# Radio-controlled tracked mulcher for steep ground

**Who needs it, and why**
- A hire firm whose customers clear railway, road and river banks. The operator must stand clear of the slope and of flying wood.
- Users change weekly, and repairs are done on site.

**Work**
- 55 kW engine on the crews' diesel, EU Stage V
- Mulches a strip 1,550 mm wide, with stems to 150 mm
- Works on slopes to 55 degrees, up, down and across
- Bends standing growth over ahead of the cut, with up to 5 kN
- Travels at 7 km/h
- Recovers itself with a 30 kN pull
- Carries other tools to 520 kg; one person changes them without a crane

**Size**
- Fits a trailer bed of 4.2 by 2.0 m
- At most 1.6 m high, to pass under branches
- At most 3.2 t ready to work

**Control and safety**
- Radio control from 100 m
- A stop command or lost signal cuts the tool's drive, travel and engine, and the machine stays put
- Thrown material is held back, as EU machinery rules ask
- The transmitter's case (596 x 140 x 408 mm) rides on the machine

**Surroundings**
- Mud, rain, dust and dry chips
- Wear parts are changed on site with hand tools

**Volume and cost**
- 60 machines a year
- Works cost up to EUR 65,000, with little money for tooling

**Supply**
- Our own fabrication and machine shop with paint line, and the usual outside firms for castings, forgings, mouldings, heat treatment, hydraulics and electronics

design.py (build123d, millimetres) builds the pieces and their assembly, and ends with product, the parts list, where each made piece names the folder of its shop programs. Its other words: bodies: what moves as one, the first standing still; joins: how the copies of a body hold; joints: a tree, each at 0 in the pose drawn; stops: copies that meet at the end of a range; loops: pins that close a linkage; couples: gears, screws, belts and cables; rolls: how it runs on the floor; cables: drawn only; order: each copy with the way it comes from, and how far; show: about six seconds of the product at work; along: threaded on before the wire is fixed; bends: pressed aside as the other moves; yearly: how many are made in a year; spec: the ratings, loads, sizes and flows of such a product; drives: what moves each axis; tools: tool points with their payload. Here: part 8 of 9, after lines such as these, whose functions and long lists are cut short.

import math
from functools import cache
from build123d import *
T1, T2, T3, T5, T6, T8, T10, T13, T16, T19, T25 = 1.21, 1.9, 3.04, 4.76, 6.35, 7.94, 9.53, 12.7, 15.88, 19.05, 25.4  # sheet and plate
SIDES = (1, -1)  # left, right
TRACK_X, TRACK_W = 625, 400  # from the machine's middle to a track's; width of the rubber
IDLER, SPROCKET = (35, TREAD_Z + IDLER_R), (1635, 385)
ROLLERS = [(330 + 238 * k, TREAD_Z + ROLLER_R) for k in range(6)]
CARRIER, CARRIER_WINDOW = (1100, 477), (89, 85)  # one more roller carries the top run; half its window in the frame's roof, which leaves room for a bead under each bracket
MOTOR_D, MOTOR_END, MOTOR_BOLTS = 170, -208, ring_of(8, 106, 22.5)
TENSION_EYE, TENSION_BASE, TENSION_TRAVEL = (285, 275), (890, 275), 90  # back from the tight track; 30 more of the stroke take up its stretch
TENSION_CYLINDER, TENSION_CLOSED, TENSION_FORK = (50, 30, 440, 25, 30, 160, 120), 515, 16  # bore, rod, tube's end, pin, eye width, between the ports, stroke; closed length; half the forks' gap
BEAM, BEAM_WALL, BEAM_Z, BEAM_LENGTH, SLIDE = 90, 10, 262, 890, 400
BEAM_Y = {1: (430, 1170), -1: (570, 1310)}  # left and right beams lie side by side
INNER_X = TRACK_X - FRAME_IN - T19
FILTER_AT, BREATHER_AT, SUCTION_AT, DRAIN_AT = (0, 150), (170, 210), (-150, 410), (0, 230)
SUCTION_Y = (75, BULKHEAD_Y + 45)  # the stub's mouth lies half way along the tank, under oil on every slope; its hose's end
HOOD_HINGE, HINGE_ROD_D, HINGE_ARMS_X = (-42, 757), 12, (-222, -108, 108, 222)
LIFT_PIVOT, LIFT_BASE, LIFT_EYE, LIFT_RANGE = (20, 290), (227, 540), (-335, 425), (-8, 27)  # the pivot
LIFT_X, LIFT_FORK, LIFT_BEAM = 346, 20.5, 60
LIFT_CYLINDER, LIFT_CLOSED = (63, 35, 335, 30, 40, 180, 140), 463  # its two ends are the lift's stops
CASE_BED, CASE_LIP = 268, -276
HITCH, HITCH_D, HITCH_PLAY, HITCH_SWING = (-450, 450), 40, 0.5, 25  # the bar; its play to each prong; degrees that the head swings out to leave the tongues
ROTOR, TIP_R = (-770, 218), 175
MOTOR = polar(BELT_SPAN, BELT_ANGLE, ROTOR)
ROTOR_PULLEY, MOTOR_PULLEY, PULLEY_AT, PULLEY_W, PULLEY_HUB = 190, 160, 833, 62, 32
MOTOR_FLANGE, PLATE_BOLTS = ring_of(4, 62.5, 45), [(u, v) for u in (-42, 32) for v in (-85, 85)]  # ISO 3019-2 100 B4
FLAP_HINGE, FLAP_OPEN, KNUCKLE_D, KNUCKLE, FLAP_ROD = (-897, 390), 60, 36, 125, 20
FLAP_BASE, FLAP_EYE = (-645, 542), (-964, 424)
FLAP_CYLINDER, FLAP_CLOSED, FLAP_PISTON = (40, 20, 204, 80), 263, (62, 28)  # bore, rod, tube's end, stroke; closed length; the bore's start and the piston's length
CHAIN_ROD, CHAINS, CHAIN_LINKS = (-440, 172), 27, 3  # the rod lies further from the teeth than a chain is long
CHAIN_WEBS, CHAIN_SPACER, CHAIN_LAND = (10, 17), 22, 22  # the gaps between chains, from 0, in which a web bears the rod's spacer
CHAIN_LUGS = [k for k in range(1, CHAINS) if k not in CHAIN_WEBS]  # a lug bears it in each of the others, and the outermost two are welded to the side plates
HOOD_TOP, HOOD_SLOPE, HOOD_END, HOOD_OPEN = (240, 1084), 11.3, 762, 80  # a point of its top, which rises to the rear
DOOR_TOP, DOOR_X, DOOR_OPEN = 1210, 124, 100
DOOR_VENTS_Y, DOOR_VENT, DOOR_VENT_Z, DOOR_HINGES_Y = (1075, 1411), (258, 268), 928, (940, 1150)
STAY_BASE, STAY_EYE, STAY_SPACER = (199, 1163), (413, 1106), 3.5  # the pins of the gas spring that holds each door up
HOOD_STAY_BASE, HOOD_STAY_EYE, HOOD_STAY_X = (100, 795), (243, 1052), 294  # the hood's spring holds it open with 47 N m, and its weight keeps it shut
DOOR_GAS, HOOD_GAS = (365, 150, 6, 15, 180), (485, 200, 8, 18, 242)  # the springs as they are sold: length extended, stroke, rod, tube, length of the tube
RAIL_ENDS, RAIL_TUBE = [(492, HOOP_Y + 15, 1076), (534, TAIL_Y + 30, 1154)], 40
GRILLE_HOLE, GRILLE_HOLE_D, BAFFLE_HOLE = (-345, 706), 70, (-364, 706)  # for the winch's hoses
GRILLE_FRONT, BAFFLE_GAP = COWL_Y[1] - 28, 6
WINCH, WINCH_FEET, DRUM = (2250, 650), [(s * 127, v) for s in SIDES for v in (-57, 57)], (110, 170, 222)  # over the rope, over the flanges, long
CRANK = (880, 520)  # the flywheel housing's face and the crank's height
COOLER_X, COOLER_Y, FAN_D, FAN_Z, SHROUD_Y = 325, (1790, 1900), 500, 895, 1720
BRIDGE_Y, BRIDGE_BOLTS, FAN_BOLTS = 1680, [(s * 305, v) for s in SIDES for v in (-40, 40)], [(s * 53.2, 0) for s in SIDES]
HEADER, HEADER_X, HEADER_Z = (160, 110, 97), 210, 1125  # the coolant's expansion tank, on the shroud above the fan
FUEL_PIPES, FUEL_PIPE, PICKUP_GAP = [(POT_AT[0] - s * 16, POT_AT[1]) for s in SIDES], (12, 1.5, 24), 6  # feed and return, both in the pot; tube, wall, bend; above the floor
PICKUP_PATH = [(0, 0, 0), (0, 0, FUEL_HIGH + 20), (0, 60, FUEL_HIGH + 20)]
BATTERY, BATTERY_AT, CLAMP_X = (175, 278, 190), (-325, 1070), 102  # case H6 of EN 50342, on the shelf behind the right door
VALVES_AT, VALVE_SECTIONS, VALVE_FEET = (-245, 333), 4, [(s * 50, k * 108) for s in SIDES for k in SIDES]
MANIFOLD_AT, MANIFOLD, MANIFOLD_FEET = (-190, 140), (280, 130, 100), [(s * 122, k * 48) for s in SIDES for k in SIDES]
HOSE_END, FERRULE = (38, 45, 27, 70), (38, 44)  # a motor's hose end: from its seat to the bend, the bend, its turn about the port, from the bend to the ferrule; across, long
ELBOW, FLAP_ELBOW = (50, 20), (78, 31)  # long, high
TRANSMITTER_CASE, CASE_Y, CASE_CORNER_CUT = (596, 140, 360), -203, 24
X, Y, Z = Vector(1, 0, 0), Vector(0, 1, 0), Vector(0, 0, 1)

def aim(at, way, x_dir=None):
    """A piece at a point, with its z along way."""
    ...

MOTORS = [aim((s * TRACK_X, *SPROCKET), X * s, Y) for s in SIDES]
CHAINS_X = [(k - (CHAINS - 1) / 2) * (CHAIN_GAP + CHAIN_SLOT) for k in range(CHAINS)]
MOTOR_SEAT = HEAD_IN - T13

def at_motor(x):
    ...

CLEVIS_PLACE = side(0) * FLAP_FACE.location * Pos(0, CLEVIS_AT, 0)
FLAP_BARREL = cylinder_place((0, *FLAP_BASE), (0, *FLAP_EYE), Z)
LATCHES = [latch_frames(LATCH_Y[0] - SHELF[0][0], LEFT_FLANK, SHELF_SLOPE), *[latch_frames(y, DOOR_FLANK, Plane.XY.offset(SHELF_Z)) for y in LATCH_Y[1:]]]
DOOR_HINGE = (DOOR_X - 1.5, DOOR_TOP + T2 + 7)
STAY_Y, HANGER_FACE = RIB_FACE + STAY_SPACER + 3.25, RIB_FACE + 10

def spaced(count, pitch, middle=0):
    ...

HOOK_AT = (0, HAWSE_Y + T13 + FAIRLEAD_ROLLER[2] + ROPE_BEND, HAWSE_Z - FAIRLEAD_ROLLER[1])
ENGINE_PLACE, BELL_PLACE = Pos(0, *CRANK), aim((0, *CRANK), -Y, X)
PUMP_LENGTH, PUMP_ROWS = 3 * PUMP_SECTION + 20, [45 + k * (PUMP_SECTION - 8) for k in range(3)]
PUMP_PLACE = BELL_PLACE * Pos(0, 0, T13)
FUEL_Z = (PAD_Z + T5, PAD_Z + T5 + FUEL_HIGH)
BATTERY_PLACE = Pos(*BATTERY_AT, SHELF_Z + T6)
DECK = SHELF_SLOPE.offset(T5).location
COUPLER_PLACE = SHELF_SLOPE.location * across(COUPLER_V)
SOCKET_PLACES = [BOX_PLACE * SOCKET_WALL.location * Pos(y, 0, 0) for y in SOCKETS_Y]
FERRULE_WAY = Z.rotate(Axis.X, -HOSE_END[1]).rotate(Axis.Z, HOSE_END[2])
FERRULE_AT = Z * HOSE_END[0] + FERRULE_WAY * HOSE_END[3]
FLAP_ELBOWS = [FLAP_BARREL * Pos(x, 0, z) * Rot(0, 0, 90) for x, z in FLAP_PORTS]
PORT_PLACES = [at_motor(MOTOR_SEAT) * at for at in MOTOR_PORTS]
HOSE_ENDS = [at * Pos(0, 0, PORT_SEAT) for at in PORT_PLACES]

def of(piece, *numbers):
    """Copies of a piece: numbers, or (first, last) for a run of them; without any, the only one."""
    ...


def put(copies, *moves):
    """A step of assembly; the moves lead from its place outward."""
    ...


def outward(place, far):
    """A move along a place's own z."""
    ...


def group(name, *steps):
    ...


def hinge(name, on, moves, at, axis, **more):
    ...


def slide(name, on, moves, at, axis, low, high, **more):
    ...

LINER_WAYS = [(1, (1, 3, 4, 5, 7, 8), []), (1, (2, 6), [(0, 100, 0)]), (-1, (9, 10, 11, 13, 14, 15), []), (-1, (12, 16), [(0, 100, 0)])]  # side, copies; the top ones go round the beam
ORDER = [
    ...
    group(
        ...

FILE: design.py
        put(["@right roller 5"], (0, 590, 0)),
        group(
            "right roller 6",
            put(of("Track roller", 12)),
            put(of("Roller axle", 12), (190, 0, 0)),
            put(of("Wheel bearing outer", 23) + of("Wheel bearing inner", 23), (60, 0, 0)),
            put(of("Wheel bearing outer", 24) + of("Wheel bearing inner", 24), (-60, 0, 0)),
            put(of("Wheel seal", 23), (40, 0, 0)),
            put(of("Wheel seal", 24), (-40, 0, 0)),
            put(of("Roller sleeve", 23), (40, 0, 0)),
            put(of("Roller sleeve", 24), (-40, 0, 0)),
        ),
        put(["@right roller 6"], (0, 0, 500)),
        put(of("Axle shim", (13, 24)), (0, 0, -120)),
        group(
            "right carrier roller",
            put(of("Track roller", 14)),
            put(of("Idler axle", 4), (190, 0, 0)),
            put(of("Wheel bearing outer", 31) + of("Wheel bearing inner", 31), (60, 0, 0)),
            put(of("Wheel bearing outer", 32) + of("Wheel bearing inner", 32), (-60, 0, 0)),
            put(of("Wheel seal", 31), (40, 0, 0)),
            put(of("Wheel seal", 32), (-40, 0, 0)),
            put(of("Idler sleeve", 7), (40, 0, 0)),
            put(of("Idler sleeve", 8), (-40, 0, 0)),
        ),
        put(["@right carrier roller"], (0, 0, 200)),
        put(of("Axle shim", 31, 32), (0, 0, 140)),
        put(of("Inner roller bolt", 15), (160, 0, 0)),
        put(of("Inner roller bolt", 16), (-160, 0, 0)),
        put(of("Short bolt M16", (7, 12)), (-100, 0, 0)),
        put(of("Inner roller bolt", (7, 12)), (940, 0, 0)),
        put(of("Travel motor", 2) + of("Travel hub", 2), (-380, 0, 0)),
        put(of("Travel motor bolt", (9, 16)), (940, 0, 0)),
        put(of("Sprocket", 2), (-180, 0, 0)),
        put(of("Sprocket bolt", (11, 20)), (-200, 0, 0)),
    ),
    put(["@right track unit"], (-920, 0, 0)),
    *[put(of(piece, *numbers), (s * 87, 0, 0), *aside, (0, 0, -400)) for piece in ("Wear shim", "Wear strip") for s, numbers, aside in LINER_WAYS],
    *[put(of("Short bolt M8", *numbers), (s * 40, 0, 0), *aside, (0, 0, -400)) for s, numbers, aside in LINER_WAYS],
    put(of("Fork pin", 3), (0, 0, 97), (0, -1100, 0), (0, 0, 200), (200, 0, 0), (0, 0, 700)),
    put(of("Fork pin", 4), (0, 0, 102), (0, -1315, 0), (0, 0, 200), (-200, 0, 0), (0, 0, 700)),
    put(of("Fork pin washer", 3, 4), (0, 0, -190)),
    put(of("Nut M12", 3, 4), (0, 0, -180)),
    group(
        "fuel tank",
        put(of("Fuel tank shell")),
        put(of("Fuel tank end", 1, 2), (290, 0, 0)),
        put(of("Swirl pot"), (0, 0, 320)),
        put(of("Fuel tank top"), (0, 0, 20)),
        put(of("Fuel tank foot", 1, 2), (0, 0, -20)),
        put(of("Fuel pickup", 1, 2), (0, 0, 320)),
        put(of("Filler neck"), (0, 0, 40)),
        put(of("Filler cap"), (0, 0, 30)),
        put(of("Tank boss", 6), (0, 0, 20)),
        put(of("Fuel sender"), (0, 0, 330)),
    ),
    put(["@fuel tank"], (-117, 0, 0), (0, 0, 500)),
    put(of("Pad bolt", 1, 2), (0, 0, 600)),
    put(of("Rubber mount", 1, 2), (0, 0, 20), (-40, 0, 0), (0, 0, 500)),
    put(of("Rubber mount", 3, 4), (0, 0, 20), (40, 0, 0), (0, 0, 500)),
    put(of("Pad bolt", 4, 6, 7, 9), (0, 0, 520)),
    put(of("Pad bolt", 3, 5), (0, 0, 80), (-60, 0, 0), (0, 0, 440)),
    put(of("Pad bolt", 8, 10), (0, 0, 80), (60, 0, 0), (0, 0, 440)),
    put(of("Small rubber mount", 1, 2), (0, 0, 390)),
    put(of("Small mount nut", 3, 4), (0, 0, -112), (0, -144, 0), (0, 0, 490)),
    group(
        "power pack",
        put(of("Engine") + of("Flywheel")),
        put(of("Coupling"), (0, -50, 0)),
        put(of("Coupling screw", (1, 8)), (0, -70, 0)),
        put(of("Centring disc"), (0, -40, 0)),
        put(of("Pump flange"), (0, -20, 0)),
        put(of("Pump flange bolt", (1, 8)), (0, -50, 0)),
        put(of("Triple pump") + of("Pump shaft"), (0, -80, 0)),
        put(of("Socket screw M12", 13, 14), (0, -55, 0), (240, 0, 0)),
        put(of("Socket screw M12", 15, 16), (0, -55, 0), (-240, 0, 0)),
        put(of("Gear pump"), (0, -20, 0)),
        put(of("Motor screw", 5, 6), (0, -100, 0)),
        put(of("Fan pump"), (0, -30, 0), (200, 0, 0)),
        put(of("Motor screw", 7, 8), (0, -140, 0), (200, 0, 0)),
        group("tail pipe", put(of("Pipe flange")), put(of("Tail pipe"), (0, 0, 20))),
        put(["@tail pipe"], (0, 0, 20)),
        put(of("Bolt M8", 1, 2), (0, 0, 150)),
    ),
    put(["@power pack"], (0, 0, 590)),
    group(
        "cooling pack",
        put(of("Cooler")),
        group("fan", put(of("Fan bridge")), put(of("Fan motor") + of("Fan") + of("Fan grille"), (0, 140, 0)), put(of("Fan motor screw", 1, 2), (0, -110, 0))),
        put(["@fan"], (0, -70, 0)),
        put(of("Short bolt M8", (29, 32)), (0, -150, 0)),
        put(of("Expansion tank"), (0, -130, 0)),
        put(of("Bolt M8", 5, 6), (0, -150, 0)),
        put(of("Small rubber mount", 3, 4), (0, 0, 80)),
        put(of("Small mount nut", 5), (0, 0, -139), (50, 0, 0)),
        put(of("Small mount nut", 6), (0, 0, -139), (-50, 0, 0)),
    ),
    put(["@cooling pack"], (0, 0, 680)),
    put(of("Mount bolt", (5, 8)), (0, 0, 810)),
    group("battery tray", put(of("Battery tray")), put(of("Battery frame"), (0, 0, 20))),
    put(["@battery tray"], (0, 0, 600)),
    put(of("Unit bolt", (15, 18)), (0, 0, 600)),
    put(of("Bolt M8", 3), (0, 0, 136), (450, 0, 0)),
    put(of("Bolt M8", 4), (0, 0, 136), (-450, 0, 0)),
    put(of("Return filter") + of("Filter cap"), (0, 0, 750)),
    put(of("Bolt M8", (7, 10)), (0, 0, 510)),
    put(of("Breather"), (0, 0, 510)),
    put(of("Dipstick") + of("Oil level switch"), (0, 0, 510)),
    put(of("Coupler", 1, 2), (0, -792, -112.9)),
    put(of("Small coupler", (1, 3)), (0, -782.1, -111.5)),
    put(of("Coupler nut", 1, 2), (0, 1613.7, 230)),
    put(of("Small coupler nut", (1, 3)), (0, 1613.7, 230)),
    group(
        "valve deck",
        put(of("Valve deck")),
        put(of("Box leg", 1), (280, 0, 0)),
        put(of("Box leg", 2), (-280, 0, 0)),
        put(of("Box seat"), (0, 0, 20)),
        put(of("Deck weld nut", (1, 14)), (0, 9.9, -69.3)),
        put(of("Receiver"), (270, 0, 0)),
        put(of("Button screw M6", 27, 28), (280, 0, 0)),
        put(of("Valve bank"), (0, -56.5, 396)),
        put(of("Manifold"), (0, -59.3, 415.8)),
        put(of("Air cleaner"), (250, 0, 0)),
        put(of("Fuel filter"), (0, -59.3, 415.8)),
        put(of("Unit bolt", (1, 6)), (0, -59.3, 415.8)),
        put(of("Unit bolt", 7), (0, -4.9, 34.6), (0, -370, 0)),
        put(of("Unit bolt", 8), (0, -59.3, 415.8)),
        put(of("Unit bolt", 9, 10), (0, -4.5, 31.7), (0, 0, 390)),
        put(of("Unit bolt", (11, 14)), (0, -62.1, 435.6)),
        put(of("Accumulator", 1, 2), (0, -46.6, 326.7)),
        put(of("Needle valve", 1, 2), (0, -46.6, 326.7)),
        put(of("Isolator"), (0, -63.5, 445.5)),
        put(of("Isolator nut"), (0, 5.6, -39.6)),
        put(of("Main fuse"), (0, -60.7, 425.7)),
        put(of("Small screw", 1, 2), (0, -60.7, 425.7)),
        group(
            "control box",
            put(of("Box shell")),
            put(of("Box end", 1), (0, -20, 0)),
            put(of("Box end", 2), (0, 20, 0)),
            put(of("Box foot", 1, 2), (0, 0, -20)),
            put(of("Box tray"), (0, 0, 110)),
            put(of("Box frame"), (0, 0, 20)),
            put(of("Socket", 1) + of("Plug", 1), (-30, 0, 0)),
            put(of("Socket", 2) + of("Plug", 2), (-90, 0, 0)),
            put(of("Socket", 3) + of("Plug", 3), (-90, 0, 0)),
            put(of("Socket", 4) + of("Plug", 4), (-90, 0, 0)),
            put(of("Small screw", (3, 10)), (72, 0, 0), (0, 0, 100)),
            put(of("Board post", (1, 6)), (0, 0, 120)),
            put(of("Relay board"), (0, 0, 100)),
            put(of("Controller"), (0, 0, 110)),
            put(of("Small screw", (11, 16)), (0, 0, 110)),
            put(of("Controller screw", (1, 4)), (0, 0, 120)),
            put(of("Box gasket"), (0, 0, 20)),
            put(of("Box lid"), (0, 0, 20)),
            put(of("Box lid screw", (1, 6)), (0, 0, 30)),
        ),
        put(["@control box"], (0, 0, 190)),
        put(of("Button screw M6", (23, 26)), (0, 0, -280)),
    ),
    put(["@valve deck"], (0, 0, 650)),
    put(of("Deck bolt", (1, 4)), (0, -93.1, 653.4)),
    group(
        "cowl",
        put(of("Cowl")),
        put(of("Fan guard"), (810, 0, 0)),
        put(of("Spine pad", 1, 2), (0, 0, -740)),
        put(of("Beacon base") + of("Beacon lens"), (0, 0, 20)),
        put(of("Beacon screw", 1, 2), (0, 0, 70)),
        put(of("Beacon nut", 1, 2), (0, 0, -740)),
    ),
    put(["@cowl"], (0, 0, 780)),
    put(of("Cowl bolt", 1), (50, 0, 0), (0, 0, 770)),
    put(of("Cowl bolt", 2), (410, 0, 0)),
    put(of("Cowl bolt", 3), (-50, 0, 0), (0, 0, 770)),
    put(of("Cowl bolt", 4), (-410, 0, 0)),
    put(of("Cooler top bolt", 1, 2), (0, 0, 70)),
    put(of("Pressure cap"), (0, 0, 60)),
    group(
        "grille",
        put(of("Rear grille")),
        put(of("Grille nut", (1, 3)), (-20, 0, 0), (0, -60, 0)),
        put(of("Grille nut", (4, 6)), (20, 0, 0), (0, -60, 0)),
        put(of("Cooler baffle"), (0, -20, 0)),
        put(of("Baffle grommet"), (0, -20, 0)),
        put(of("Grille grommet"), (0, 20, 0)),
    ),
    put(["@grille"], (0, 200, 0)),
    put(of("Short bolt M8", (23, 25)), (400, 0, 0)),
    put(of("Short bolt M8", (26, 28)), (-400, 0, 0)),
    group(
        "rear hoop",
        put(of("Rear hoop")),
        put(of("Hoop cross tube"), (0, -70, 0)),
        put(of("Tail cheek", 1, 2), (0, 0, -170)),
        put(of("Rear rail stud", 1), (70, 0, 0)),
        put(of("Rear rail stud", 2), (-70, 0, 0)),
        put(of("Cage lug", (1, 4)), (0, 0, 800)),
    ),
    put(["@rear hoop"], (0, 330, 0)),
    put(of("Tail bolt", (1, 6)), (0, 140, 0)),
    put(of("Hoop bolt", 5, 6), (55, 0, 0), (0, 0, 900)),
    put(of("Hoop bolt", 7, 8), (-55, 0, 0), (0, 0, 900)),
    {"put": of("Rubber track", 1), "in_place": "wound"},
    {"put": of("Rubber track", 2), "in_place": "wound"},
    group(
        "front hoop",
        put(of("Hoop foot", 1)),
        put(of("Hoop foot", 2), (0, 0, -30)),
        put(of("Hoop shoe", 1, 2), (0, 0, 20)),
        put(of("Front hoop"), (0, 0, 20)),
        put(of("Hoop gusset", 1, 2), (0, -20, 0)),
        put(of("Hoop gusset", 3, 4), (0, 20, 0)),
        put(of("Front rail stud", 1), (110, 0, 0)),
        put(of("Front rail stud", 2), (-110, 0, 0)),
        put(of("Spine beam", 1, 2), (0, 0, -510)),
        put(of("Stay hanger", 1), (0, -210, 0)),
        put(of("Stay hanger", 2), (0, 710, 0)),
    ),
    put(["@front hoop"], (0, -96, 0), (0, 0, 580)),
    put(of("Hoop bolt", 1, 2), (0, 0, 67), (0, -1260, 0)),
    put(of("Hoop bolt", 3, 4), (0, 0, 67), (0, 120, 0), (-450, 0, 0)),
    put(of("Spine bolt", 1, 2), (0, 0, 100)),
    group("spine cover", put(of("Spine cover")), put(of("Aerial"), (0, 0, 30)), put(of("Aerial nut"), (0, 0, -30))),
    put(["@spine cover"], (0, 0, 100)),
    put(of("Button screw M6", (17, 22)), (0, 0, 90)),
    put(of("Rain cap"), (0, 0, 50)),
    put(of("Battery"), (0, 0, 50), (-600, 0, 0)),
    put(of("Battery clamp"), (0, 0, 30), (-620, 0, 0)),
    put(of("Battery bolt", 1, 2), (0, 0, 220), (-620, 0, 0)),
    group(
        "cage",
        put(of("Cage post", 1)),
        put(of("Cage post", 2), (0, 0, 830)),
        put(of("Cage bar", 1, 2), (0, 0, 830)),
        put(of("Cage bar", 3, 4), (920, 0, 0)),
        put(of("Cage sill", 1, 2), (0, 350, 0)),
        put(of("Cage stub", 1, 2), (0, 0, 830)),
        put(of("Cage brace", 1, 2), (0, 0, 590)),
        put(of("Cage cap"), (0, 0, 20)),
        put(of("Winch tray"), (0, -390, 0)),
        put(of("Hawse plate"), (0, 20, 0)),
        put(of("Fairlead"), (0, 40, 0)),
        put(of("Bolt M12", 16, 17), (0, 140, 0)),
        put(of("Tow plate", 1), (20, 0, 0)),
        put(of("Tow plate", 2), (-20, 0, 0)),
        put(of("Cage lug", 5), (0, 0, -140)),
        put(of("Cage lug", 6), (50, 0, 0)),
        put(of("Cage lug", 7), (0, 0, -140)),
        put(of("Cage lug", 8), (-50, 0, 0)),
        put(of("Winch") + of("Winch drum"), (0, 0, 780)),
        put(of("Bolt M12", (12, 15)), (0, 0, -90)),
        put(of("Stop button"), (0, 0, 60)),
        put(of("Stop button nut"), (0, 0, -188), (580, 0, 0)),
    ),
    put(["@cage"], (0, 50, 0)),
    put(of("Hoop bolt", 9), (0, 0, 105), (390, 0, 0)),
    put(of("Hoop bolt", 10), (0, 0, 360)),
    put(of("Hoop bolt", 11), (0, 0, 105), (-390, 0, 0)),
    put(of("Hoop bolt", 12), (0, 0, 360)),
    put(of("Nut M16", 9), (0, 0, -600)),
    put(of("Nut M16", 10), (0, 0, -101), (390, 0, 0)),
    put(of("Nut M16", 11), (0, 0, -600)),
    put(of("Nut M16", 12), (0, 0, -101), (-390, 0, 0)),
    put(of("Hook"), (0, 120, 0)),
    group(
        "left door",
        put(of("Left door")),
        put(of("Mesh stud", (27, 34)), (-365.9, 0, -54.7)),
        put(of("Door rib", 1), (0, -90, 0)),
        put(of("Door rib", 2), (0, 460, 0)),
        put(of("Door mesh", 1, 2), (-365.9, 0, -54.7)),
        put(of("Mesh nut", (27, 34)), (-365.9, 0, -54.7)),
        put(of("Handle", 3), (69.2, 0, 10.3)),
        put(of("Handle bolt", 5, 6), (-356, 0, -53.2)),
        put(of("Latch keeper", 3, 4), (59.3, 0, 8.9)),
        put(of("Hinge nut", 3, 4), (-365.9, 0, -54.7)),
        put(of("Fixed hinge leaf", 1) + of("Moving hinge leaf", 1), (0, 0, 20)),
        put(of("Fixed hinge leaf", 2) + of("Moving hinge leaf", 2), (0, 0, 30)),
        put(of("Button screw M6", (9, 12)), (0, 0, 40)),
        put(of("Hinge nut", (7, 10)), (0, 0, -500)),
        put(of("Stay spacer", 3), (-340, 0, 0)),
        put(of("Stay tube", 1) + of("Stay rod", 1), (-340, 0, 0)),
        put(of("Shoulder screw", 3), (0, 47, 0), (-340, 0, 0)),
        put(of("Stay nut", 1), (0, -80, 0)),
    ),
    put(["@left door"], (0, 0, 660)),
    group(
        "right door",
        put(of("Right door")),
        put(of("Mesh stud", (35, 42)), (365.9, 0, -54.7)),
        put(of("Door rib", 3, 4), (0, 670, 0)),
        put(of("Door mesh", 3, 4), (365.9, 0, -54.7)),
        put(of("Mesh nut", (35, 42)), (365.9, 0, -54.7)),
        put(of("Handle", 4), (-69.2, 0, 10.3)),
        put(of("Handle bolt", 7, 8), (356, 0, -53.2)),
        put(of("Latch keeper", 5, 6), (-59.3, 0, 8.9)),
        put(of("Hinge nut", 5, 6), (365.9, 0, -54.7)),
        put(of("Fixed hinge leaf", 3) + of("Moving hinge leaf", 3), (0, 0, 20)),
        put(of("Fixed hinge leaf", 4) + of("Moving hinge leaf", 4), (0, 0, 30)),
        put(of("Button screw M6", (13, 16)), (0, 0, 40)),
        put(of("Hinge nut", (11, 14)), (0, 0, -500)),
        put(of("Stay spacer", 4), (340, 0, 0)),
        put(of("Stay tube", 2) + of("Stay rod", 2), (340, 0, 0)),
        put(of("Shoulder screw", 4), (0, 47, 0), (340, 0, 0)),
        put(of("Stay nut", 2), (0, -80, 0)),
    ),
    put(["@right door"], (0, 0, 660)),
    put(of("Button screw M6", (1, 8)), (0, 0, 180)),
    put(of("Stay spacer", 1, 2), (0, -1360, 0)),
    put(of("Shoulder screw", 1, 2), (0, -1370, 0)),
    group(
        "hood",
        put(of("Hood skin")),
        put(of("Hood front"), (0, 0, -440)),
        put(of("Hood corner", 1), (162.1, -297.9, 280.4)),
        put(of("Hood corner", 2), (254.2, 467.1, -439.6)),
        put(of("Left hood cheek"), (202.7, -129, -69.1)),
        put(of("Right hood cheek"), (-194.6, -123.8, -66.4)),
        put(of("Hose scoop"), (0, 0, 560)),
        put(of("Scoop end"), (0, 0, 530)),
        put(of("Hood rib"), (0, 0, -500)),
        put(of("Mesh stud", (1, 8)), (0, 101.9, -509.9)),
        put(of("Mesh stud", (9, 12)), (0, 417.2, -417.2)),
        put(of("Mesh stud", 13), (-136.3, 250.5, -235.8)),
        put(of("Mesh stud", 14), (136.3, 250.5, -235.8)),
        put(of("Mesh stud", 15), (-228.4, 419.7, -395)),
        put(of("Mesh stud", 16), (228.4, 419.7, -395)),
        put(of("Mesh stud", 17), (-169.4, 311.4, -293.1)),
        put(of("Mesh stud", 18), (169.4, 311.4, -293.1)),
        put(of("Mesh stud", 19), (-979.1, 28.7, -143.5)),
        put(of("Mesh stud", 20, 21), (0, 310, 0)),

        put(of("Mesh stud", 22), (-603.3, 17.7, -88.4)),
        put(of("Mesh stud", 23), (0, 310, 0)),
        put(of("Mesh stud", 24, 25), (949.5, 27.8, -139.1)),
        put(of("Mesh stud", 26), (0, 100, 0)),
        put(of("Top mesh", 1, 2), (0, 109.7, -549.1)),
        put(of("Front mesh"), (0, 424.3, -424.3)),
        put(of("Corner mesh", 1), (-246.8, 453.6, -426.9)),
        put(of("Corner mesh", 2), (246.8, 453.6, -426.9)),
        put(of("Left mesh"), (-219.6, 6.4, -32.2), (0, 610, 0)),
        put(of("Right mesh"), (218.6, 6.4, -32), (0, 550, 0)),
        put(of("Mesh nut", (1, 8)), (0, 99.9, -500.1)),
        put(of("Mesh nut", (9, 12)), (0, 417.2, -417.2)),
        put(of("Mesh nut", 13), (-132.6, 243.7, -229.4)),
        put(of("Mesh nut", 14), (132.6, 243.7, -229.4)),
        put(of("Mesh nut", 15), (-228.4, 419.7, -395)),
        put(of("Mesh nut", 16), (228.4, 419.7, -395)),
        put(of("Mesh nut", 17), (-165.8, 304.6, -286.7)),
        put(of("Mesh nut", 18), (165.8, 304.6, -286.7)),
        put(of("Mesh nut", 19), (-979.1, 28.7, -143.5)),
        put(of("Mesh nut", 20), (-218.6, 6.4, -32), (0, 310, 0)),
        put(of("Mesh nut", 21), (-221.5, 6.5, -32.5), (0, 90, 0)),
        put(of("Mesh nut", 22), (-593.4, 17.4, -87)),
        put(of("Mesh nut", 23), (217.6, 6.4, -31.9), (0, 310, 0)),
        put(of("Mesh nut", 24), (224.5, 6.6, -32.9), (0, 450, 0)),
        put(of("Mesh nut", 25), (870.3, 25.5, -127.6)),
        put(of("Mesh nut", 26), (217.6, 6.4, -31.9), (0, 90, 0)),
        group("hinge leaf", put(of("Hinge leaf")), put(of("Hinge arm", (1, 4)), (470, 0, 0))),
        put(["@hinge leaf"], (0, 830, 0)),
        put(of("Leaf washer", (1, 4)), (0, -20, 0)),
        put(of("Lid screw", (9, 12)), (0, -30, 0)),
        put(of("Handle", 1), (69.2, -2, 10.1)),
        put(of("Handle", 2), (-98.9, -2.9, 14.5)),
        put(of("Handle bolt", 1), (-227.5, 6.7, -33.3), (0, 50, 0)),
        put(of("Handle bolt", 2), (-217.6, 6.4, -31.9), (0, 50, 0)),
        put(of("Handle bolt", 3), (227.5, 6.7, -33.3), (0, 50, 0)),
        put(of("Handle bolt", 4), (217.6, 6.4, -31.9), (0, 50, 0)),
        put(of("Latch keeper", 1), (39.6, -1.2, 5.8)),
        put(of("Latch keeper", 2), (-69.2, -2, 10.1)),
        put(of("Hinge nut", 1), (-998.9, 29.3, -146.4)),
        put(of("Hinge nut", 2), (989, 29, -144.9)),
        put(of("Lamp", 1) + of("Lamp lens", 1), (0, -9.8, 49)),
        put(of("Lamp", 2) + of("Lamp lens", 2), (0, -17.6, 88.3)),
        put(of("Small mount nut", 1, 2), (0, 103.9, -519.7)),
        put(of("Hood stay tube") + of("Hood stay rod"), (0, 0, -450)),
        put(of("Hood stay screw", 2), (-60, 0, 0), (0, 0, -450)),
        put(of("Hinge nut", 15), (20, 0, 0), (0, 0, -450)),
    ),
    put(["@hood"], (0, 0, 740)),
    put(of("Hinge rod"), (1140, 0, 0)),
    put(of("Hinge rod bolt", 1), (550, 0, 0)),
    put(of("Hinge rod bolt", 2), (-550, 0, 0)),
    put(of("Hood stay screw", 1), (45, 0, 0), (0, 0, -130), (0, -500, 0)),
    put(of("Latch anchor", 1) + of("Latch handle", 1), (0, -1.1, 7.9), (350, 0, 0)),
    put(of("Latch anchor", 2) + of("Latch handle", 2), (0, 0, 8), (350, 0, 0)),
    put(of("Latch anchor", 3) + of("Latch handle", 3), (0, 0, 8), (350, 0, 0)),
    put(of("Latch anchor", 4) + of("Latch handle", 4), (0, -1.1, 7.9), (-350, 0, 0)),
    put(of("Latch anchor", 5) + of("Latch handle", 5), (0, 0, 8), (-350, 0, 0)),
    put(of("Latch anchor", 6) + of("Latch handle", 6), (0, 0, 8), (-350, 0, 0)),
    group(
        "left rail",
        put(of("Side rail", 1)),
        put(of("Rail end", 1), (-0.7, -19.9, -1.4)),
        put(of("Rail end", 2), (0.7, 19.9, 1.4)),
        group("rod end 1", put(of("Rod eye", 1) + of("Rod ball", 1)), put(of("Jam nut", 1), (1.8, 49.8, 3.4))),
        put(["@rod end 1"], (-1.5, -39.9, -2.7)),
        group("rod end 2", put(of("Rod eye", 2) + of("Rod ball", 2)), put(of("Jam nut", 2), (-1.8, -49.8, -3.4))),
        put(["@rod end 2"], (1.5, 39.9, 2.7)),
    ),
    put(["@left rail"], (360, 0, 0)),
    group(
        "right rail",
        put(of("Side rail", 2)),
        put(of("Rail end", 3), (0.7, -19.9, -1.4)),
        put(of("Rail end", 4), (-0.7, 19.9, 1.4)),
        group("rod end 3", put(of("Rod eye", 3) + of("Rod ball", 3)), put(of("Jam nut", 3), (-1.8, 49.8, 3.4))),
        put(["@rod end 3"], (1.5, -39.9, -2.7)),
        group("rod end 4", put(of("Rod eye", 4) + of("Rod ball", 4)), put(of("Jam nut", 4), (1.8, -49.8, -3.4))),
        put(["@rod end 4"], (-1.5, 39.9, 2.7)),
    ),
    put(["@right rail"], (-360, 0, 0)),
    put(of("Ring pin", (1, 4)), (0, 0, 330)),
    put(of("Belly guard"), (0, 0, -190)),
    put(of("Bolt M12", (1, 8)), (0, 0, -210)),
    group(
        "head",
        put(of("Head housing")),
        put(of("Housing knuckle", (1, 5)), (1410, 0, 0)),
        put(of("Short knuckle"), (-40, 0, 0)),
        put(of("Long knuckle"), (160, 0, 0)),
        put(of("Right head side"), (-20, 0, 0)),
        put(of("Left head side"), (20, 0, 0)),
        put(of("Head tube"), (0, 190, 63)),
        *[group(f"chain lug {n}", put(of("Chain lug", n)), put(of("Chain spacer", k + 1), (40, 0, 0))) for n, k in enumerate(CHAIN_LUGS, 1)],
        *[put([f"@chain lug {n}"], (0, 100, -150)) for n, _ in enumerate(CHAIN_LUGS, 1)],
        put(of("Chain spacer", 1, CHAINS + 1), (0, 0, -200)),
        group(
            "headstock",
            put(of("Head plate")),
            put(of("Pin guide", (1, 6)), (0, -60, 0)),
            put(of("Head web", 1, 2) + of("Hitch ear", 1, 2), (0, -100, 0)),
            put(of("Chain spacer", *[k + 1 for k in CHAIN_WEBS]), (40, 0, 0), (0, 0, -60)),
            put(of("Hitch bar"), (700, 0, 0)),
            put(of("Hitch cap"), (0, 0, 80)),
        ),
        put(["@headstock"], (0, 0, 390)),
        put(of("Belt case upper"), (20, 0, 0)),
        put(of("Belt case lower"), (140, 0, 0)),
        put(of("Frame post", (1, 4)), (130, 0, 0)),
        put(of("Grease cup"), (0, -69.7, 97.7)),
        put(of("Deflector front"), (133.6, -68.2, 0)),
        put(of("Deflector top"), (126.8, -49.2, 185.5)),
        put(of("Bearing guard lower"), (-20, 0, 0)),
        put(of("Bearing guard upper"), (-60, 0, 0)),
        put(of("Tension stop"), (0, 48.8, 34.8)),
        put(of("Grease nipple", 1), (0, -58.1, 81.4)),
        put(of("Line fitting", 1), (0, 31.4, -44), (90, 0, 0)),
        put(of("Counter cutter", (1, 6)), (0, 125.6, -379.8)),
        put(of("Cutter bolt", (1, 12)), (0, -53.4, 161.4)),
        group("cylinder stand", put(of("Stand plate")), put(of("Stand lug"), (0, 0, 100))),
        put(["@cylinder stand"], (0, 0, 130)),
        put(of("Stand bolt", (1, 4)), (0, 0, -420)),
        put(of("Nut M12", (8, 11)), (0, 0, 160)),
        group(
            "rotor",
            put(of("Rotor drum")),
            put(of("Rotor disc", 1), (60, 0, 0)),
            put(of("Rotor disc", 2), (-60, 0, 0)),
            put(of("Tool holder", (1, 33)), (1550, 0, 0)),
            put(of("Depth limiter", 1, 2), (-80, 0, 0)),
            put(of("Depth limiter", 3), (0, 0, 180)),
            put(of("Depth limiter", 4), (0, 0, -130)),
            put(of("Depth limiter", 5), (0, -170, 0)),
            put(of("Depth limiter", 6), (0, 140, 0)),
            put(of("Depth limiter", 7), (0, 0, -160)),
            put(of("Depth limiter", 8), (0, 0, 160)),
            put(of("Depth limiter", 9), (0, 140, 0)),
            put(of("Depth limiter", 10), (0, -180, 0)),
            put(of("Depth limiter", 11), (0, 0, 130)),
            put(of("Depth limiter", 12), (0, 0, -200)),
            put(of("Depth limiter", 13), (0, -120, 0)),
            put(of("Depth limiter", 14), (0, 213.5, 148.4)),
            put(of("Depth limiter", 15), (0, 0, -120)),
            put(of("Depth limiter", 16), (0, -190, 0)),
            put(of("Depth limiter", 17), (0, 0, 190)),
            put(of("Depth limiter", 18), (0, -190, 0)),
            put(of("Depth limiter", 19), (0, 0, -120)),
            put(of("Depth limiter", 20), (0, 213.5, 148.4)),
            put(of("Depth limiter", 21), (0, -120, 0)),
            put(of("Depth limiter", 22), (0, 0, -200)),
            put(of("Depth limiter", 23), (0, 0, 130)),
            put(of("Depth limiter", 24), (0, -180, 0)),
            put(of("Depth limiter", 25), (0, 140, 0)),
            put(of("Depth limiter", 26), (0, 0, 160)),
            put(of("Depth limiter", 27), (0, 0, -160)),
            put(of("Depth limiter", 28), (0, 140, 0)),
            put(of("Depth limiter", 29), (0, -170, 0)),
            put(of("Depth limiter", 30), (0, 0, -130)),
            put(of("Depth limiter", 31), (0, 0, 180)),
            put(of("Depth limiter", 32, 33), (80, 0, 0)),
            group("tooth 1", put(of("Tooth", 1)), put(of("Carbide tip", 1, 2), (0, 29.1, -40.7))),
            put(["@tooth 1"], (-50, 0, 0)),
            group("tooth 2", put(of("Tooth", 2)), put(of("Carbide tip", 3, 4), (0, -19.9, 2.1))),
            put(["@tooth 2"], (0, -7.3, -69.6)),
            group("tooth 3", put(of("Tooth", 3)), put(of("Carbide tip", 5, 6), (0, 36.9, 33.7))),
            put(["@tooth 3"], (0, 0, 120)),
            group("tooth 4", put(of("Tooth", 4)), put(of("Carbide tip", 7, 8), (0, 0.3, -20))),
            put(["@tooth 4"], (0, 70, 0)),
            group("tooth 5", put(of("Tooth", 5)), put(of("Carbide tip", 9, 10), (0, -30.3, 26.1))),
            put(["@tooth 5"], (0, -130, 0)),
            group("tooth 6", put(of("Tooth", 6)), put(of("Carbide tip", 11, 12), (0, 19.8, 2.6))),
            put(["@tooth 6"], (0, 0, 80)),
            group("tooth 7", put(of("Tooth", 7)), put(of("Carbide tip", 13, 14), (0, -22.4, -33.2))),
            put(["@tooth 7"], (0, 0, -150)),
            group("tooth 8", put(of("Tooth", 8)), put(of("Carbide tip", 15, 16), (0, -7.5, 29.1))),
            put(["@tooth 8"], (0, -80, 0)),
            group("tooth 9", put(of("Tooth", 9)), put(of("Carbide tip", 17, 18), (0, 26.7, -13.7))),
            put(["@tooth 9"], (0, 140, 80)),
            group("tooth 10", put(of("Tooth", 10)), put(of("Carbide tip", 19, 20), (0, -28, -10.8))),
            put(["@tooth 10"], (0, 0, -90)),
            group("tooth 11", put(of("Tooth", 11)), put(of("Carbide tip", 21, 22), (0, 10.5, 28.1))),
            put(["@tooth 11"], (0, -75, 27.9)),
            group("tooth 12", put(of("Tooth", 12)), put(of("Carbide tip", 23, 24), (0, 18.8, -35.3))),
            put(["@tooth 12"], (0, 100, 0)),
            group("tooth 13", put(of("Tooth", 13)), put(of("Carbide tip", 25, 26), (0, -29.2, 7.1))),
            put(["@tooth 13"], (0, -16.5, -68)),
            group("tooth 14", put(of("Tooth", 14)), put(of("Carbide tip", 27, 28), (0, 41.1, 28.5))),
            put(["@tooth 14"], (0, 0, 110)),
            group("tooth 15", put(of("Tooth", 15)), put(of("Carbide tip", 29, 30), (0, -2.4, -19.9))),
            put(["@tooth 15"], (0, 69.5, -8.3)),
            group("tooth 16", put(of("Tooth", 16)), put(of("Carbide tip", 31, 32), (0, -33.2, 37.4))),
            put(["@tooth 16"], (0, -120, 0)),
            group("tooth 17", put(of("Tooth", 17)), put(of("Carbide tip", 33, 34), (0, 39.1, 31.2))),
            put(["@tooth 17"], (0, 0, 120)),
            group("tooth 18", put(of("Tooth", 18)), put(of("Carbide tip", 35, 36), (0, -33.2, 37.4))),
            put(["@tooth 18"], (0, -120, 0)),
            group("tooth 19", put(of("Tooth", 19)), put(of("Carbide tip", 37, 38), (0, -2.4, -19.9))),
            put(["@tooth 19"], (0, 69.5, -8.3)),
            group("tooth 20", put(of("Tooth", 20)), put(of("Carbide tip", 39, 40), (0, 41.1, 28.5))),
            put(["@tooth 20"], (0, 0, 110)),
            group("tooth 21", put(of("Tooth", 21)), put(of("Carbide tip", 41, 42), (0, -29.2, 7.1))),
            put(["@tooth 21"], (0, -16.5, -68)),
            group("tooth 22", put(of("Tooth", 22)), put(of("Carbide tip", 43, 44), (0, 18.8, -35.3))),
            put(["@tooth 22"], (0, 100, 0)),
            group("tooth 23", put(of("Tooth", 23)), put(of("Carbide tip", 45, 46), (0, 10.5, 28.1))),
            put(["@tooth 23"], (0, -75, 27.9)),
            group("tooth 24", put(of("Tooth", 24)), put(of("Carbide tip", 47, 48), (0, -28, -10.8))),
            put(["@tooth 24"], (0, 0, -90)),
            group("tooth 25", put(of("Tooth", 25)), put(of("Carbide tip", 49, 50), (0, 26.7, -13.7))),
            put(["@tooth 25"], (0, 140, 80)),
            group("tooth 26", put(of("Tooth", 26)), put(of("Carbide tip", 51, 52), (0, -7.5, 29.1))),
            put(["@tooth 26"], (0, -80, 0)),
            group("tooth 27", put(of("Tooth", 27)), put(of("Carbide tip", 53, 54), (0, -22.4, -33.2))),
            put(["@tooth 27"], (0, 0, -150)),
            group("tooth 28", put(of("Tooth", 28)), put(of("Carbide tip", 55, 56), (0, 19.8, 2.6))),
            put(["@tooth 28"], (0, 0, 80)),
            group("tooth 29", put(of("Tooth", 29)), put(of("Carbide tip", 57, 58), (0, -30.3, 26.1))),
            put(["@tooth 29"], (0, -130, 0)),
            group("tooth 30", put(of("Tooth", 30)), put(of("Carbide tip", 59, 60), (0, 0.3, -20))),
            put(["@tooth 30"], (0, 70, 0)),
            group("tooth 31", put(of("Tooth", 31)), put(of("Carbide tip", 61, 62), (0, 36.9, 33.7))),
            put(["@tooth 31"], (0, 0, 120)),
            group("tooth 32", put(of("Tooth", 32)), put(of("Carbide tip", 63, 64), (0, -19.9, 2.1))),
            put(["@tooth 32"], (0, -7.3, -69.6)),
            group("tooth 33", put(of("Tooth", 33)), put(of("Carbide tip", 65, 66), (0, 29.1, -40.7))),
            put(["@tooth 33"], (50, 0, 0)),
            put(of("Tooth bolt", 1), (0, -69.9, 97.6)),
            put(of("Tooth bolt", 2), (0, 189, -19.9)),
            put(of("Tooth bolt", 3), (0, -81.2, -74.2)),
            put(of("Tooth bolt", 4), (0, -2.4, 170)),
            put(of("Tooth bolt", 5), (0, 83.3, -71.9)),
            put(of("Tooth bolt", 6), (0, -148.7, -19.8)),
            put(of("Tooth bolt", 7), (0, 61.5, 91.2)),
            put(of("Tooth bolt", 8), (0, 34.8, -135.6)),
            put(of("Tooth bolt", 9), (0, -106.7, 54.9)),
            put(of("Tooth bolt", 10), (0, 121.2, 47)),
            put(of("Tooth bolt", 11), (0, -45.3, -121.8)),
            put(of("Tooth bolt", 12), (0, -56.3, 106)),
            put(of("Tooth bolt", 13), (0, 175, -42.3)),
            put(of("Tooth bolt", 14), (0, -90.3, -62.8)),
            put(of("Tooth bolt", 15), (0, 22.5, 188.7)),
            put(of("Tooth bolt", 16), (0, 73, -82.3)),
            put(of("Tooth bolt", 17), (0, -86, -68.6)),
            put(of("Tooth bolt", 18), (0, 73, -82.3)),
            put(of("Tooth bolt", 19), (0, 22.5, 188.7)),
            put(of("Tooth bolt", 20), (0, -90.3, -62.8)),
            put(of("Tooth bolt", 21), (0, 175, -42.3)),
            put(of("Tooth bolt", 22), (0, -56.3, 106)),
            put(of("Tooth bolt", 23), (0, -45.3, -121.8)),
            put(of("Tooth bolt", 24), (0, 121.2, 47)),
            put(of("Tooth bolt", 25), (0, -106.7, 54.9)),
            put(of("Tooth bolt", 26), (0, 34.8, -135.6)),
            put(of("Tooth bolt", 27), (0, 61.5, 91.2)),
            put(of("Tooth bolt", 28), (0, -148.7, -19.8)),
            put(of("Tooth bolt", 29), (0, 83.3, -71.9)),
            put(of("Tooth bolt", 30), (0, -2.4, 170)),
            put(of("Tooth bolt", 31), (0, -81.2, -74.2)),
            put(of("Tooth bolt", 32), (0, 189, -19.9)),
            put(of("Tooth bolt", 33), (0, -69.9, 97.6)),
            put(of("Wrap ring", 1), (40, 0, 0)),
            put(of("Wrap ring", 2), (-40, 0, 0)),
        ),
        put(["@rotor"], (0, 0, -370)),
        put(of("Drive stub"), (190, 0, 0)),
        put(of("Idle stub"), (-110, 0, 0)),
        put(of("Socket screw M12", (1, 6)), (200, 0, 0)),
        put(of("Socket screw M12", (7, 12)), (-120, 0, 0)),
        group(
            "left bearing",
            put(of("Bearing housing", 1)),
            put(of("Line fitting", 2), (0, 0, 50)),
            put(of("Rotor seal", 1), (50, 0, 0)),
            put(of("Bearing shim"), (40, 0, 0)),
            put(of("Rotor bearing outer", 1) + of("Rotor bearing inner", 1), (40, 0, 0)),
        ),
        put(["@left bearing"], (140, 0, 0)),
        group(
            "right bearing",
            put(of("Bearing housing", 2)),
            put(of("Grease nipple", 2), (0, 0, 50)),
            put(of("Rotor seal", 2), (-50, 0, 0)),
            put(of("Rotor bearing outer", 2) + of("Rotor bearing inner", 2), (-40, 0, 0)),
        ),
        put(["@right bearing"], (-60, 0, 0)),
        put(of("Bearing housing bolt", (1, 6)), (150, 0, 0)),
        put(of("Bearing housing bolt", (7, 12)), (-90, 0, 0)),
        put(of("Bearing cap"), (-20, 0, 0)),
        put(of("Bearing cap bolt", (1, 6)), (-40, 0, 0)),
        put(of("Pulley spacer"), (110, 0, 0)),
        group("seal cover", put(of("Seal cover")), put(of("Rotor seal", 3), (20, 0, 0))),
        put(["@seal cover"], (110, 0, 0)),
        put(of("Seal cover bolt", (1, 6)), (120, 0, 0)),
        group(
            "rotor motor",
            put(of("Motor plate")),
            put(of("Rotor motor") + of("Rotor motor shaft"), (-130, 0, 0)),
            *[put(of("Motor screw", k), (-34, 0, 0), outward(at_motor(MOTOR_SEAT) * aim((0, 0, 0), (*at, 0)), 100)) for k, at in enumerate(MOTOR_FLANGE, 1)],
            put(of("Motor key"), (0, 122.1, 87.1)),
        ),
        put(["@rotor motor"], (-65, 0, 0), (0, -15, -10), (-43, 0, 0), outward(PORT_PLACES[0], 60), (0, 0, 310)),
        put(of("Mount bolt", 1), (-137, 0, 0), (0, 140, 0)),
        put(of("Mount bolt", 2), (-182, 0, 0), (0, 0, 160)),
        put(of("Mount bolt", 3), (-137, 0, 0), (0, 0, 250)),
        put(of("Mount bolt", 4), (-184, 0, 0), (0, 0, 120)),
        put(of("Belt tension bolt"), (0, 73.3, 52.3)),
        put(of("Rotor key"), (0, 40, 0), (80, 0, 0)),
        put(of("Rotor pulley"), (90, 0, 0)),
        put(of("Rotor bush"), (90, 0, 0)),
        put(of("Bush screw", (1, 3)), (70, 0, 0)),
        put(of("Shaft washer"), (40, 0, 0)),
        put(of("Short bolt M16", 13), (70, 0, 0)),
        put(of("Motor pulley"), (90, 0, 0)),
        put(of("Motor bush"), (90, 0, 0)),
        put(of("Bush screw", (4, 6)), (70, 0, 0)),
        put(of("Motor washer"), (40, 0, 0)),
        put(of("Motor end bolt"), (60, 0, 0)),
        {"put": of("V belt", 1), "in_place": "wound"},
        {"put": of("V belt", 2), "in_place": "wound"},
        {"put": of("V belt", 3), "in_place": "wound"},
        put(of("Lid frame"), (20, 0, 0)),
        put(of("Frame screw", (1, 4)), (40, 0, 0)),
        put(of("Belt lid"), (20, 0, 0)),
        put(of("Lid screw", (1, 8)), (30, 0, 0)),
        put(of("Chain", (1, CHAINS)), (0, 0, -200)),
        put(of("Chain rod"), (-1700, 0, 0)),
        put(of("Short bolt M8", 19), (160, 0, 0)),
        put(of("Short bolt M8", 20), (-80, 0, 0)),
        put(of("Leg screw", 1), (-387, 0, 0), (0, 0, 260)),
        put(of("Leg screw", 2), (387, 0, 0), (0, 0, 260)),
        group("left skid", put(of("Skid plate", 1)), put(of("Skid runner", 1), (40, 0, 0)), put(of("Skid rib", (1, 5)), (60, 0, 0))),
        put(["@left skid"], (160, 0, 0)),
        group("right skid", put(of("Skid plate", 2)), put(of("Skid runner", 2), (60, 0, 0)), put(of("Skid rib", (6, 10)), (-60, 0, 0))),
        put(["@right skid"], (-70, 0, 0)),
        put(of("Skid bolt", (1, 4)), (150, 0, 0)),
        put(of("Skid bolt", (5, 8)), (-70, 0, 0)),
        group(
            "flap",
            put(of("Flap skin")),
            put(of("Flap cheek", 1), (20, 0, 0)),
            put(of("Flap cheek", 2), (-20, 0, 0)),
            put(of("Flap knuckle", (1, 6)), (1530, 0, 0)),
            put(of("Grease nipple", (3, 8)), (0, -23, 19.3)),
            group("clevis", put(of("Clevis plate")), put(of("Clevis lug", 1), (70, 0, 0)), put(of("Clevis lug", 2), (-70, 0, 0))),
            put(["@clevis"], (0, 0, 110)),
            put(of("Bolt M12", (9, 11)), outward(CLEVIS_PLACE, 190)),
            put(of("Nut M12", (5, 7)), outward(CLEVIS_PLACE, -180)),
        ),
        put(["@flap"], (0, -170, 0)),
        put(of("Flap rod"), (1720, 0, 0)),
        put(of("Flap rod bolt", 1), (160, 0, 0)),
        put(of("Flap rod bolt", 2), (-80, 0, 0)),
        put(of("Flap barrel") + of("Flap piston rod") + of("Flap rod eye"), outward(FLAP_BARREL, 190)),
        put(of("Flap hose end", 1, 2), outward(FLAP_BARREL, 60)),
        group("front flap pin", put(of("Flap pin", 1)), put(of("Pin flag", 3), (-20, 0, 0))),
        put(["@front flap pin"], (-70, 0, 0), (0, -180, 0)),
        put(of("Short bolt M8", 21), (-40, 0, 0), (0, -180, 0)),
        group("rear flap pin", put(of("Flap pin", 2)), put(of("Pin flag", 4), (-20, 0, 0))),
        put(["@rear flap pin"], (-70, 0, 0), (0, 0, 180)),
        put(of("Short bolt M8", 22), (-40, 0, 0), (0, 0, 180)),
        group("left bracket", put(of("Push bracket", 1)), put(of("Leg rib", 1), (20, 0, 0))),
        put(["@left bracket"], (140, 0, 0)),
        group("right bracket", put(of("Push bracket", 2)), put(of("Leg rib", 2), (-20, 0, 0))),
        put(["@right bracket"], (-60, 0, 0)),
        group("left strut", put(of("Push strut", 1)), put(of("Strut rib", 1), (40, 0, 0)), put(of("Strut spacer", 1), (30, 0, 0))),
        put(["@left strut"], (0, 0, 360)),
        group("right strut", put(of("Push strut", 2)), put(of("Strut rib", 2), (-40, 0, 0)), put(of("Strut spacer", 2), (-30, 0, 0))),
        put(["@right strut"], (0, 0, 360)),
        group("push bar", put(of("Push tube")), put(of("Push flange", 1), (20, 0, 0)), put(of("Push flange", 2), (-20, 0, 0))),
        put(["@push bar"], (0, 0, 100)),
        put(of("Push bar bolt", (1, 4)), (-386, 0, 0), (0, 0, 90)),
        put(of("Push bar bolt", (5, 8)), (383, 0, 0), (0, 0, 90)),
        put(of("Push bar bolt", 9), (-163, 0, 0), (0, 0, 350)),
        put(of("Push bar bolt", 10), (163, 0, 0), (0, 0, 350)),
        put(of("Strut bolt", 1), (180, 0, 0)),
        put(of("Strut bolt", 2), (-90, 0, 0)),
        put(of("Nut M12", (12, 16)), (130, 0, 0)),
        put(of("Nut M12", (17, 21)), (-50, 0, 0)),
        put(of("Nut M12", 22), (140, 0, 0)),
        put(of("Nut M12", 23), (-60, 0, 0)),
        put(of("Nut M12", 24), (-379, 0, 0), (0, 0, 80)),
        put(of("Nut M12", 25), (376, 0, 0), (0, 0, 80)),
    ),
    {**put(["@head"], (0, 0, 45), (0, -150, 0), (0, 0, 1380)), "turn": {"at": [0, *HITCH], "axis": [-1, 0, 0], "angle": HITCH_SWING}},
    put(of("Lock pin", 1, 2), (0, 0, 1100)),
    put(of("Spring cotter", 1), (58, 0, 0), (0, 0, 1100)),
    put(of("Spring cotter", 2), (-58, 0, 0), (0, 0, 1100)),
    put(of("Eye screw", 1), (30, 0, 0), (0, 0, 1000)),
    put(of("Eye screw", 2), (-30, 0, 0), (0, 0, 1000)),
    put(of("Eye screw", 3, 4), (0, 0, 1000)),
    {"put": of("Pin chain", 1, 2), "in_place": "opened"},
    put(of("Port flange", 1, 2), outward(PORT_PLACES[0], 60), (0, 0, 930)),
    put(of("Motor screw", (9, 16)), outward(PORT_PLACES[0], 60), (0, 0, 930)),
    put(of("Hose end", 1, 2) + of("Drain hose end"), outward(PORT_PLACES[0], 30), (0, 0, 930)),
    {"put": of("Hose guard"), "in_place": "wound"},
    {"put": of("Small hose guard"), "in_place": "wound"},
    group("case", put(of("Transmitter case") + of("Case handle")), put(of("Case catch", 1, 2), (0, 0, 60))),
    put(["@case"], (0, 0, 1120)),
]

HANDS = (("left", 1, 1), ("right", -1, 2))  # a side's name, its sign, and the number of its copies
LIFT_RUN, FLAP_RUN = Vector(0, *LIFT_EYE) - Vector(0, *LIFT_BASE), Vector(0, *FLAP_EYE) - Vector(0, *FLAP_BASE)
LIFT_OUT, FLAP_OUT = LIFT_RUN.length - LIFT_CLOSED, FLAP_RUN.length - FLAP_CLOSED
STAY_RUN = Vector(STAY_EYE[0] - STAY_BASE[0], 0, STAY_EYE[1] - STAY_BASE[1])
HOOD_RUN = Vector(0, *HOOD_STAY_EYE) - Vector(0, *HOOD_STAY_BASE)
LATCH_OPEN = 90
HOOK_TRAVEL = 400


def hand(s, point):
    return s * tuple(point)[0], *tuple(point)[1:]


def spring_range(spring, run):
    return spring[0] - spring[1] - run.length, spring[0] - run.length


JOINTS = [
    *[slide(f"{h} slide", "hull", f"{h} track", (s * INNER_X, BEAM_Y[s][0], BEAM_Z), X * s, 0, SLIDE) for h, s, _ in HANDS],
    *[hinge(f"{h} drive", f"{h} track", f"{h} sprocket", (s * TRACK_X, *SPROCKET), X) for h, s, _ in HANDS],
    *[slide(f"{h} tensioner", f"{h} track", f"{h} yoke", (s * TRACK_X, *TENSION_EYE), Y, 0, TENSION_TRAVEL) for h, s, _ in HANDS],
    *[hinge(f"{h} tension barrel", f"{h} track", f"{h} tension barrel", (s * TRACK_X, *TENSION_BASE), X, range=[-1, 1]) for h, s, _ in HANDS],
    *[slide(f"{h} tension rod", f"{h} tension barrel", f"{h} tension rod", (s * TRACK_X, *TENSION_EYE), -Y, -TENSION_TRAVEL, TENSION_CYLINDER[-1] - TENSION_TRAVEL) for h, s, _ in HANDS],
    *[hinge(f"{h} idler", f"{h} yoke", f"{h} idler", (s * TRACK_X, *IDLER), X) for h, s, _ in HANDS],
    *[hinge(f"{h} roller {k}", f"{h} track", f"{h} roller {k}", (s * TRACK_X, *at), X) for h, s, _ in HANDS for k, at in enumerate(ROLLERS, 1)],  # the track turns them, as it does the idler
    *[hinge(f"{h} carrier roller", f"{h} track", f"{h} carrier roller", (s * TRACK_X, *CARRIER), X) for h, s, _ in HANDS],
    hinge("lift", "hull", "lift", (0, *LIFT_PIVOT), -X, range=list(LIFT_RANGE)),
    *[hinge(f"{h} lift barrel", "hull", f"{h} lift barrel", (s * LIFT_X, *LIFT_BASE), X, range=[-17, 8]) for h, s, _ in HANDS],
    *[slide(f"{h} lift rod", f"{h} lift barrel", f"{h} lift rod", (s * LIFT_X, *LIFT_EYE), LIFT_RUN.normalized(), -LIFT_OUT, LIFT_CYLINDER[-1] - LIFT_OUT) for h, s, _ in HANDS],
    hinge("rotor", "lift", "rotor", (0, *ROTOR), -X),
    hinge("rotor motor", "lift", "rotor motor", (PULLEY_AT, *MOTOR), -X),
    hinge("flap", "lift", "flap", (0, *FLAP_HINGE), -X, range=[0, FLAP_OPEN]),
    hinge("flap barrel", "lift", "flap barrel", (0, *FLAP_BASE), X, range=[-8, 8]),
    slide("flap rod", "flap barrel", "flap rod", (0, *FLAP_EYE), FLAP_RUN.normalized(), -FLAP_OUT, FLAP_CYLINDER[-1] - FLAP_OUT),
    *[hinge(f"chain {k}", "lift", f"chain {k}", (x, *CHAIN_ROD), X, slack=True) for k, x in enumerate(CHAINS_X, 1)],
    hinge("engine", "hull", "crank", (0, *CRANK), Y),
    hinge("fan", "hull", "fan", (0, BRIDGE_Y, FAN_Z), Y),
    hinge("winch", "hull", "winch drum", (0, *WINCH), X, range=[0, round(math.degrees(HOOK_TRAVEL / (DRUM[0] / 2)))]),
    {"name": "hook", "type": "cord", "on": "hull", "moves": "hook", "at": list(HOOK_AT), "axis": [0, 0, -1], "range": [0, HOOK_TRAVEL]},
    *[
        hinge(f"{h} latch {k}", "hull", f"{h} latch {k}", hand(s, stem.origin), Vector(hand(s, stem.y_dir)) * s, range=[0, LATCH_OPEN], holds_by=of("Latch handle", 3 * n - 3 + k) + of("Latch keeper", n if k == 1 else 2 * n - 1 + k))
        for h, s, n in HANDS
        for k, (_, stem, _) in enumerate(LATCHES, 1)
    ],
    hinge("hood", "hull", "hood", (0, *HOOD_HINGE), X, range=[0, HOOD_OPEN], after={f"{h} latch 1": LATCH_OPEN for h, _, _ in HANDS}, holds_by=of("Hood stay tube") + of("Hood stay rod")),
    hinge("hood stay rod", "hull", "hood stay rod", (HOOD_STAY_X, *HOOD_STAY_BASE), X, range=[-2, 85]),
    slide("hood stay tube", "hood stay rod", "hood stay tube", (HOOD_STAY_X, *HOOD_STAY_EYE), HOOD_RUN.normalized(), *spring_range(HOOD_GAS, HOOD_RUN)),
    *[hinge(f"{h} door", "hull", f"{h} door", (s * DOOR_HINGE[0], DOOR_HINGES_Y[0], DOOR_HINGE[1]), Y * -s, range=[0, DOOR_OPEN], after={f"{h} latch {k}": LATCH_OPEN for k in (2, 3)}, holds_by=of("Stay tube", n) + of("Stay rod", n)) for h, s, n in HANDS],
    *[hinge(f"{h} stay tube", "hull", f"{h} stay tube", (s * STAY_BASE[0], STAY_Y, STAY_BASE[1]), Y * -s, range=[-2, 110]) for h, s, _ in HANDS],
    *[slide(f"{h} stay rod", f"{h} stay tube", f"{h} stay rod", (s * STAY_EYE[0], STAY_Y, STAY_EYE[1]), hand(s, STAY_RUN.normalized()), *spring_range(DOOR_GAS, STAY_RUN)) for h, s, _ in HANDS],
    *[slide(f"{h} {e} ring pin", "hull", f"{h} {e} ring pin", hand(s, at), Z, 0, 60, loose=True) for h, s, _ in HANDS for e, at in zip(("front", "rear"), RAIL_ENDS)],
    *[slide(f"{h} rail", "hull", f"{h} rail", hand(s, RAIL_ENDS[0]), X * s, 0, 400, loose=True, after={f"{h} {e} ring pin": 60 for e in ("front", "rear")}) for h, s, _ in HANDS],
    slide("case", "hull", "case", (0, CASE_Y, CASE_BED), Z, 0, 1400, loose=True),  # it is lifted out of its tray
]


# ==== Hoses and leads
HOSE, ORANGE, PLUS, LOOM = "black rubber", "#d9651e rubber", "#b81d1d plastic", "#26272a plastic"
BANK, BLOCK = DECK * Pos(VALVES_AT), DECK * Pos(MANIFOLD_AT)
SUCTION = Vector(SUCTION_AT[0], SUCTION_Y[1], SUCTION_AT[1]), Y  # the fan's pump draws from a tee here, which is left out
SECTIONS_V = spaced(VALVE_SECTIONS, 46)  # flap, lift, left track, right track


def port(place, at, way):
    """Where a hose or a lead leaves a unit, and which way."""
    frame = Plane(place)
    return frame.from_local_coords(at), frame.from_local_coords(way) - frame.origin


def engine(at, way):
    return port(ENGINE_PLACE, at, way)


def cooler(x, z):
    return Vector(x, SHROUD_Y, z), -Y


def pump(row, u, v, way):
    return port(PUMP_PLACE, (u, v, PUMP_ROWS[row] + 108), way)


def bank(section, s):
    return port(BANK, (s * 28, SECTIONS_V[section], 138), Z)


def manifold(v, w):
    return port(BLOCK, (MANIFOLD[0] / 2, v, w), X)


def lift_port(w):
    return port(BLOCK, (90, MANIFOLD[1] / 2, w), Y)


def header(at, way):
    return port(Pos(HEADER_X, SHROUD_Y - HEADER[1] / 2, HEADER_Z), at, way)


def coupler(at, z):
    return port(COUPLER_PLACE, (*at, T8 + z), Z * math.copysign(1, z))


def elbow(place):
    return port(place, (ELBOW[0], 0, ELBOW[1]), X)


def flap_port(k):
    return port(FLAP_ELBOWS[k], (FLAP_ELBOW[0], 0, FLAP_ELBOW[1]), X)


def ferrule(k):
    return port(HOSE_ENDS[k], FERRULE_AT + FERRULE_WAY * FERRULE[1], FERRULE_WAY)


def travel(k, v, w=0):
    return port(MOTORS[k], (-62, v * SIDES[k], MOTOR_END + 23 + w), -X)


def post(s):
    return port(BATTERY_PLACE, (BATTERY[0] / 2 - 28, s * (BATTERY[1] / 2 - 28), BATTERY[2] - 2), Z)


def pickup(k):
    return Vector(*FUEL_PIPES[k], FUEL_Z[0] + T2 + PICKUP_GAP) + Vector(PICKUP_PATH[-1]), Y

def baffle(u, w):
    return Vector(BAFFLE_HOLE[0] + u, GRILLE_FRONT, BAFFLE_HOLE[1] + w), Y


def plug(k, u=0, v=0):
    return port(SOCKET_PLACES[k], (u, v, 59), Z)


def inlet(k, u=0, v=0):
    return port(SOCKET_PLACES[k], (u, v, -14), -Z)
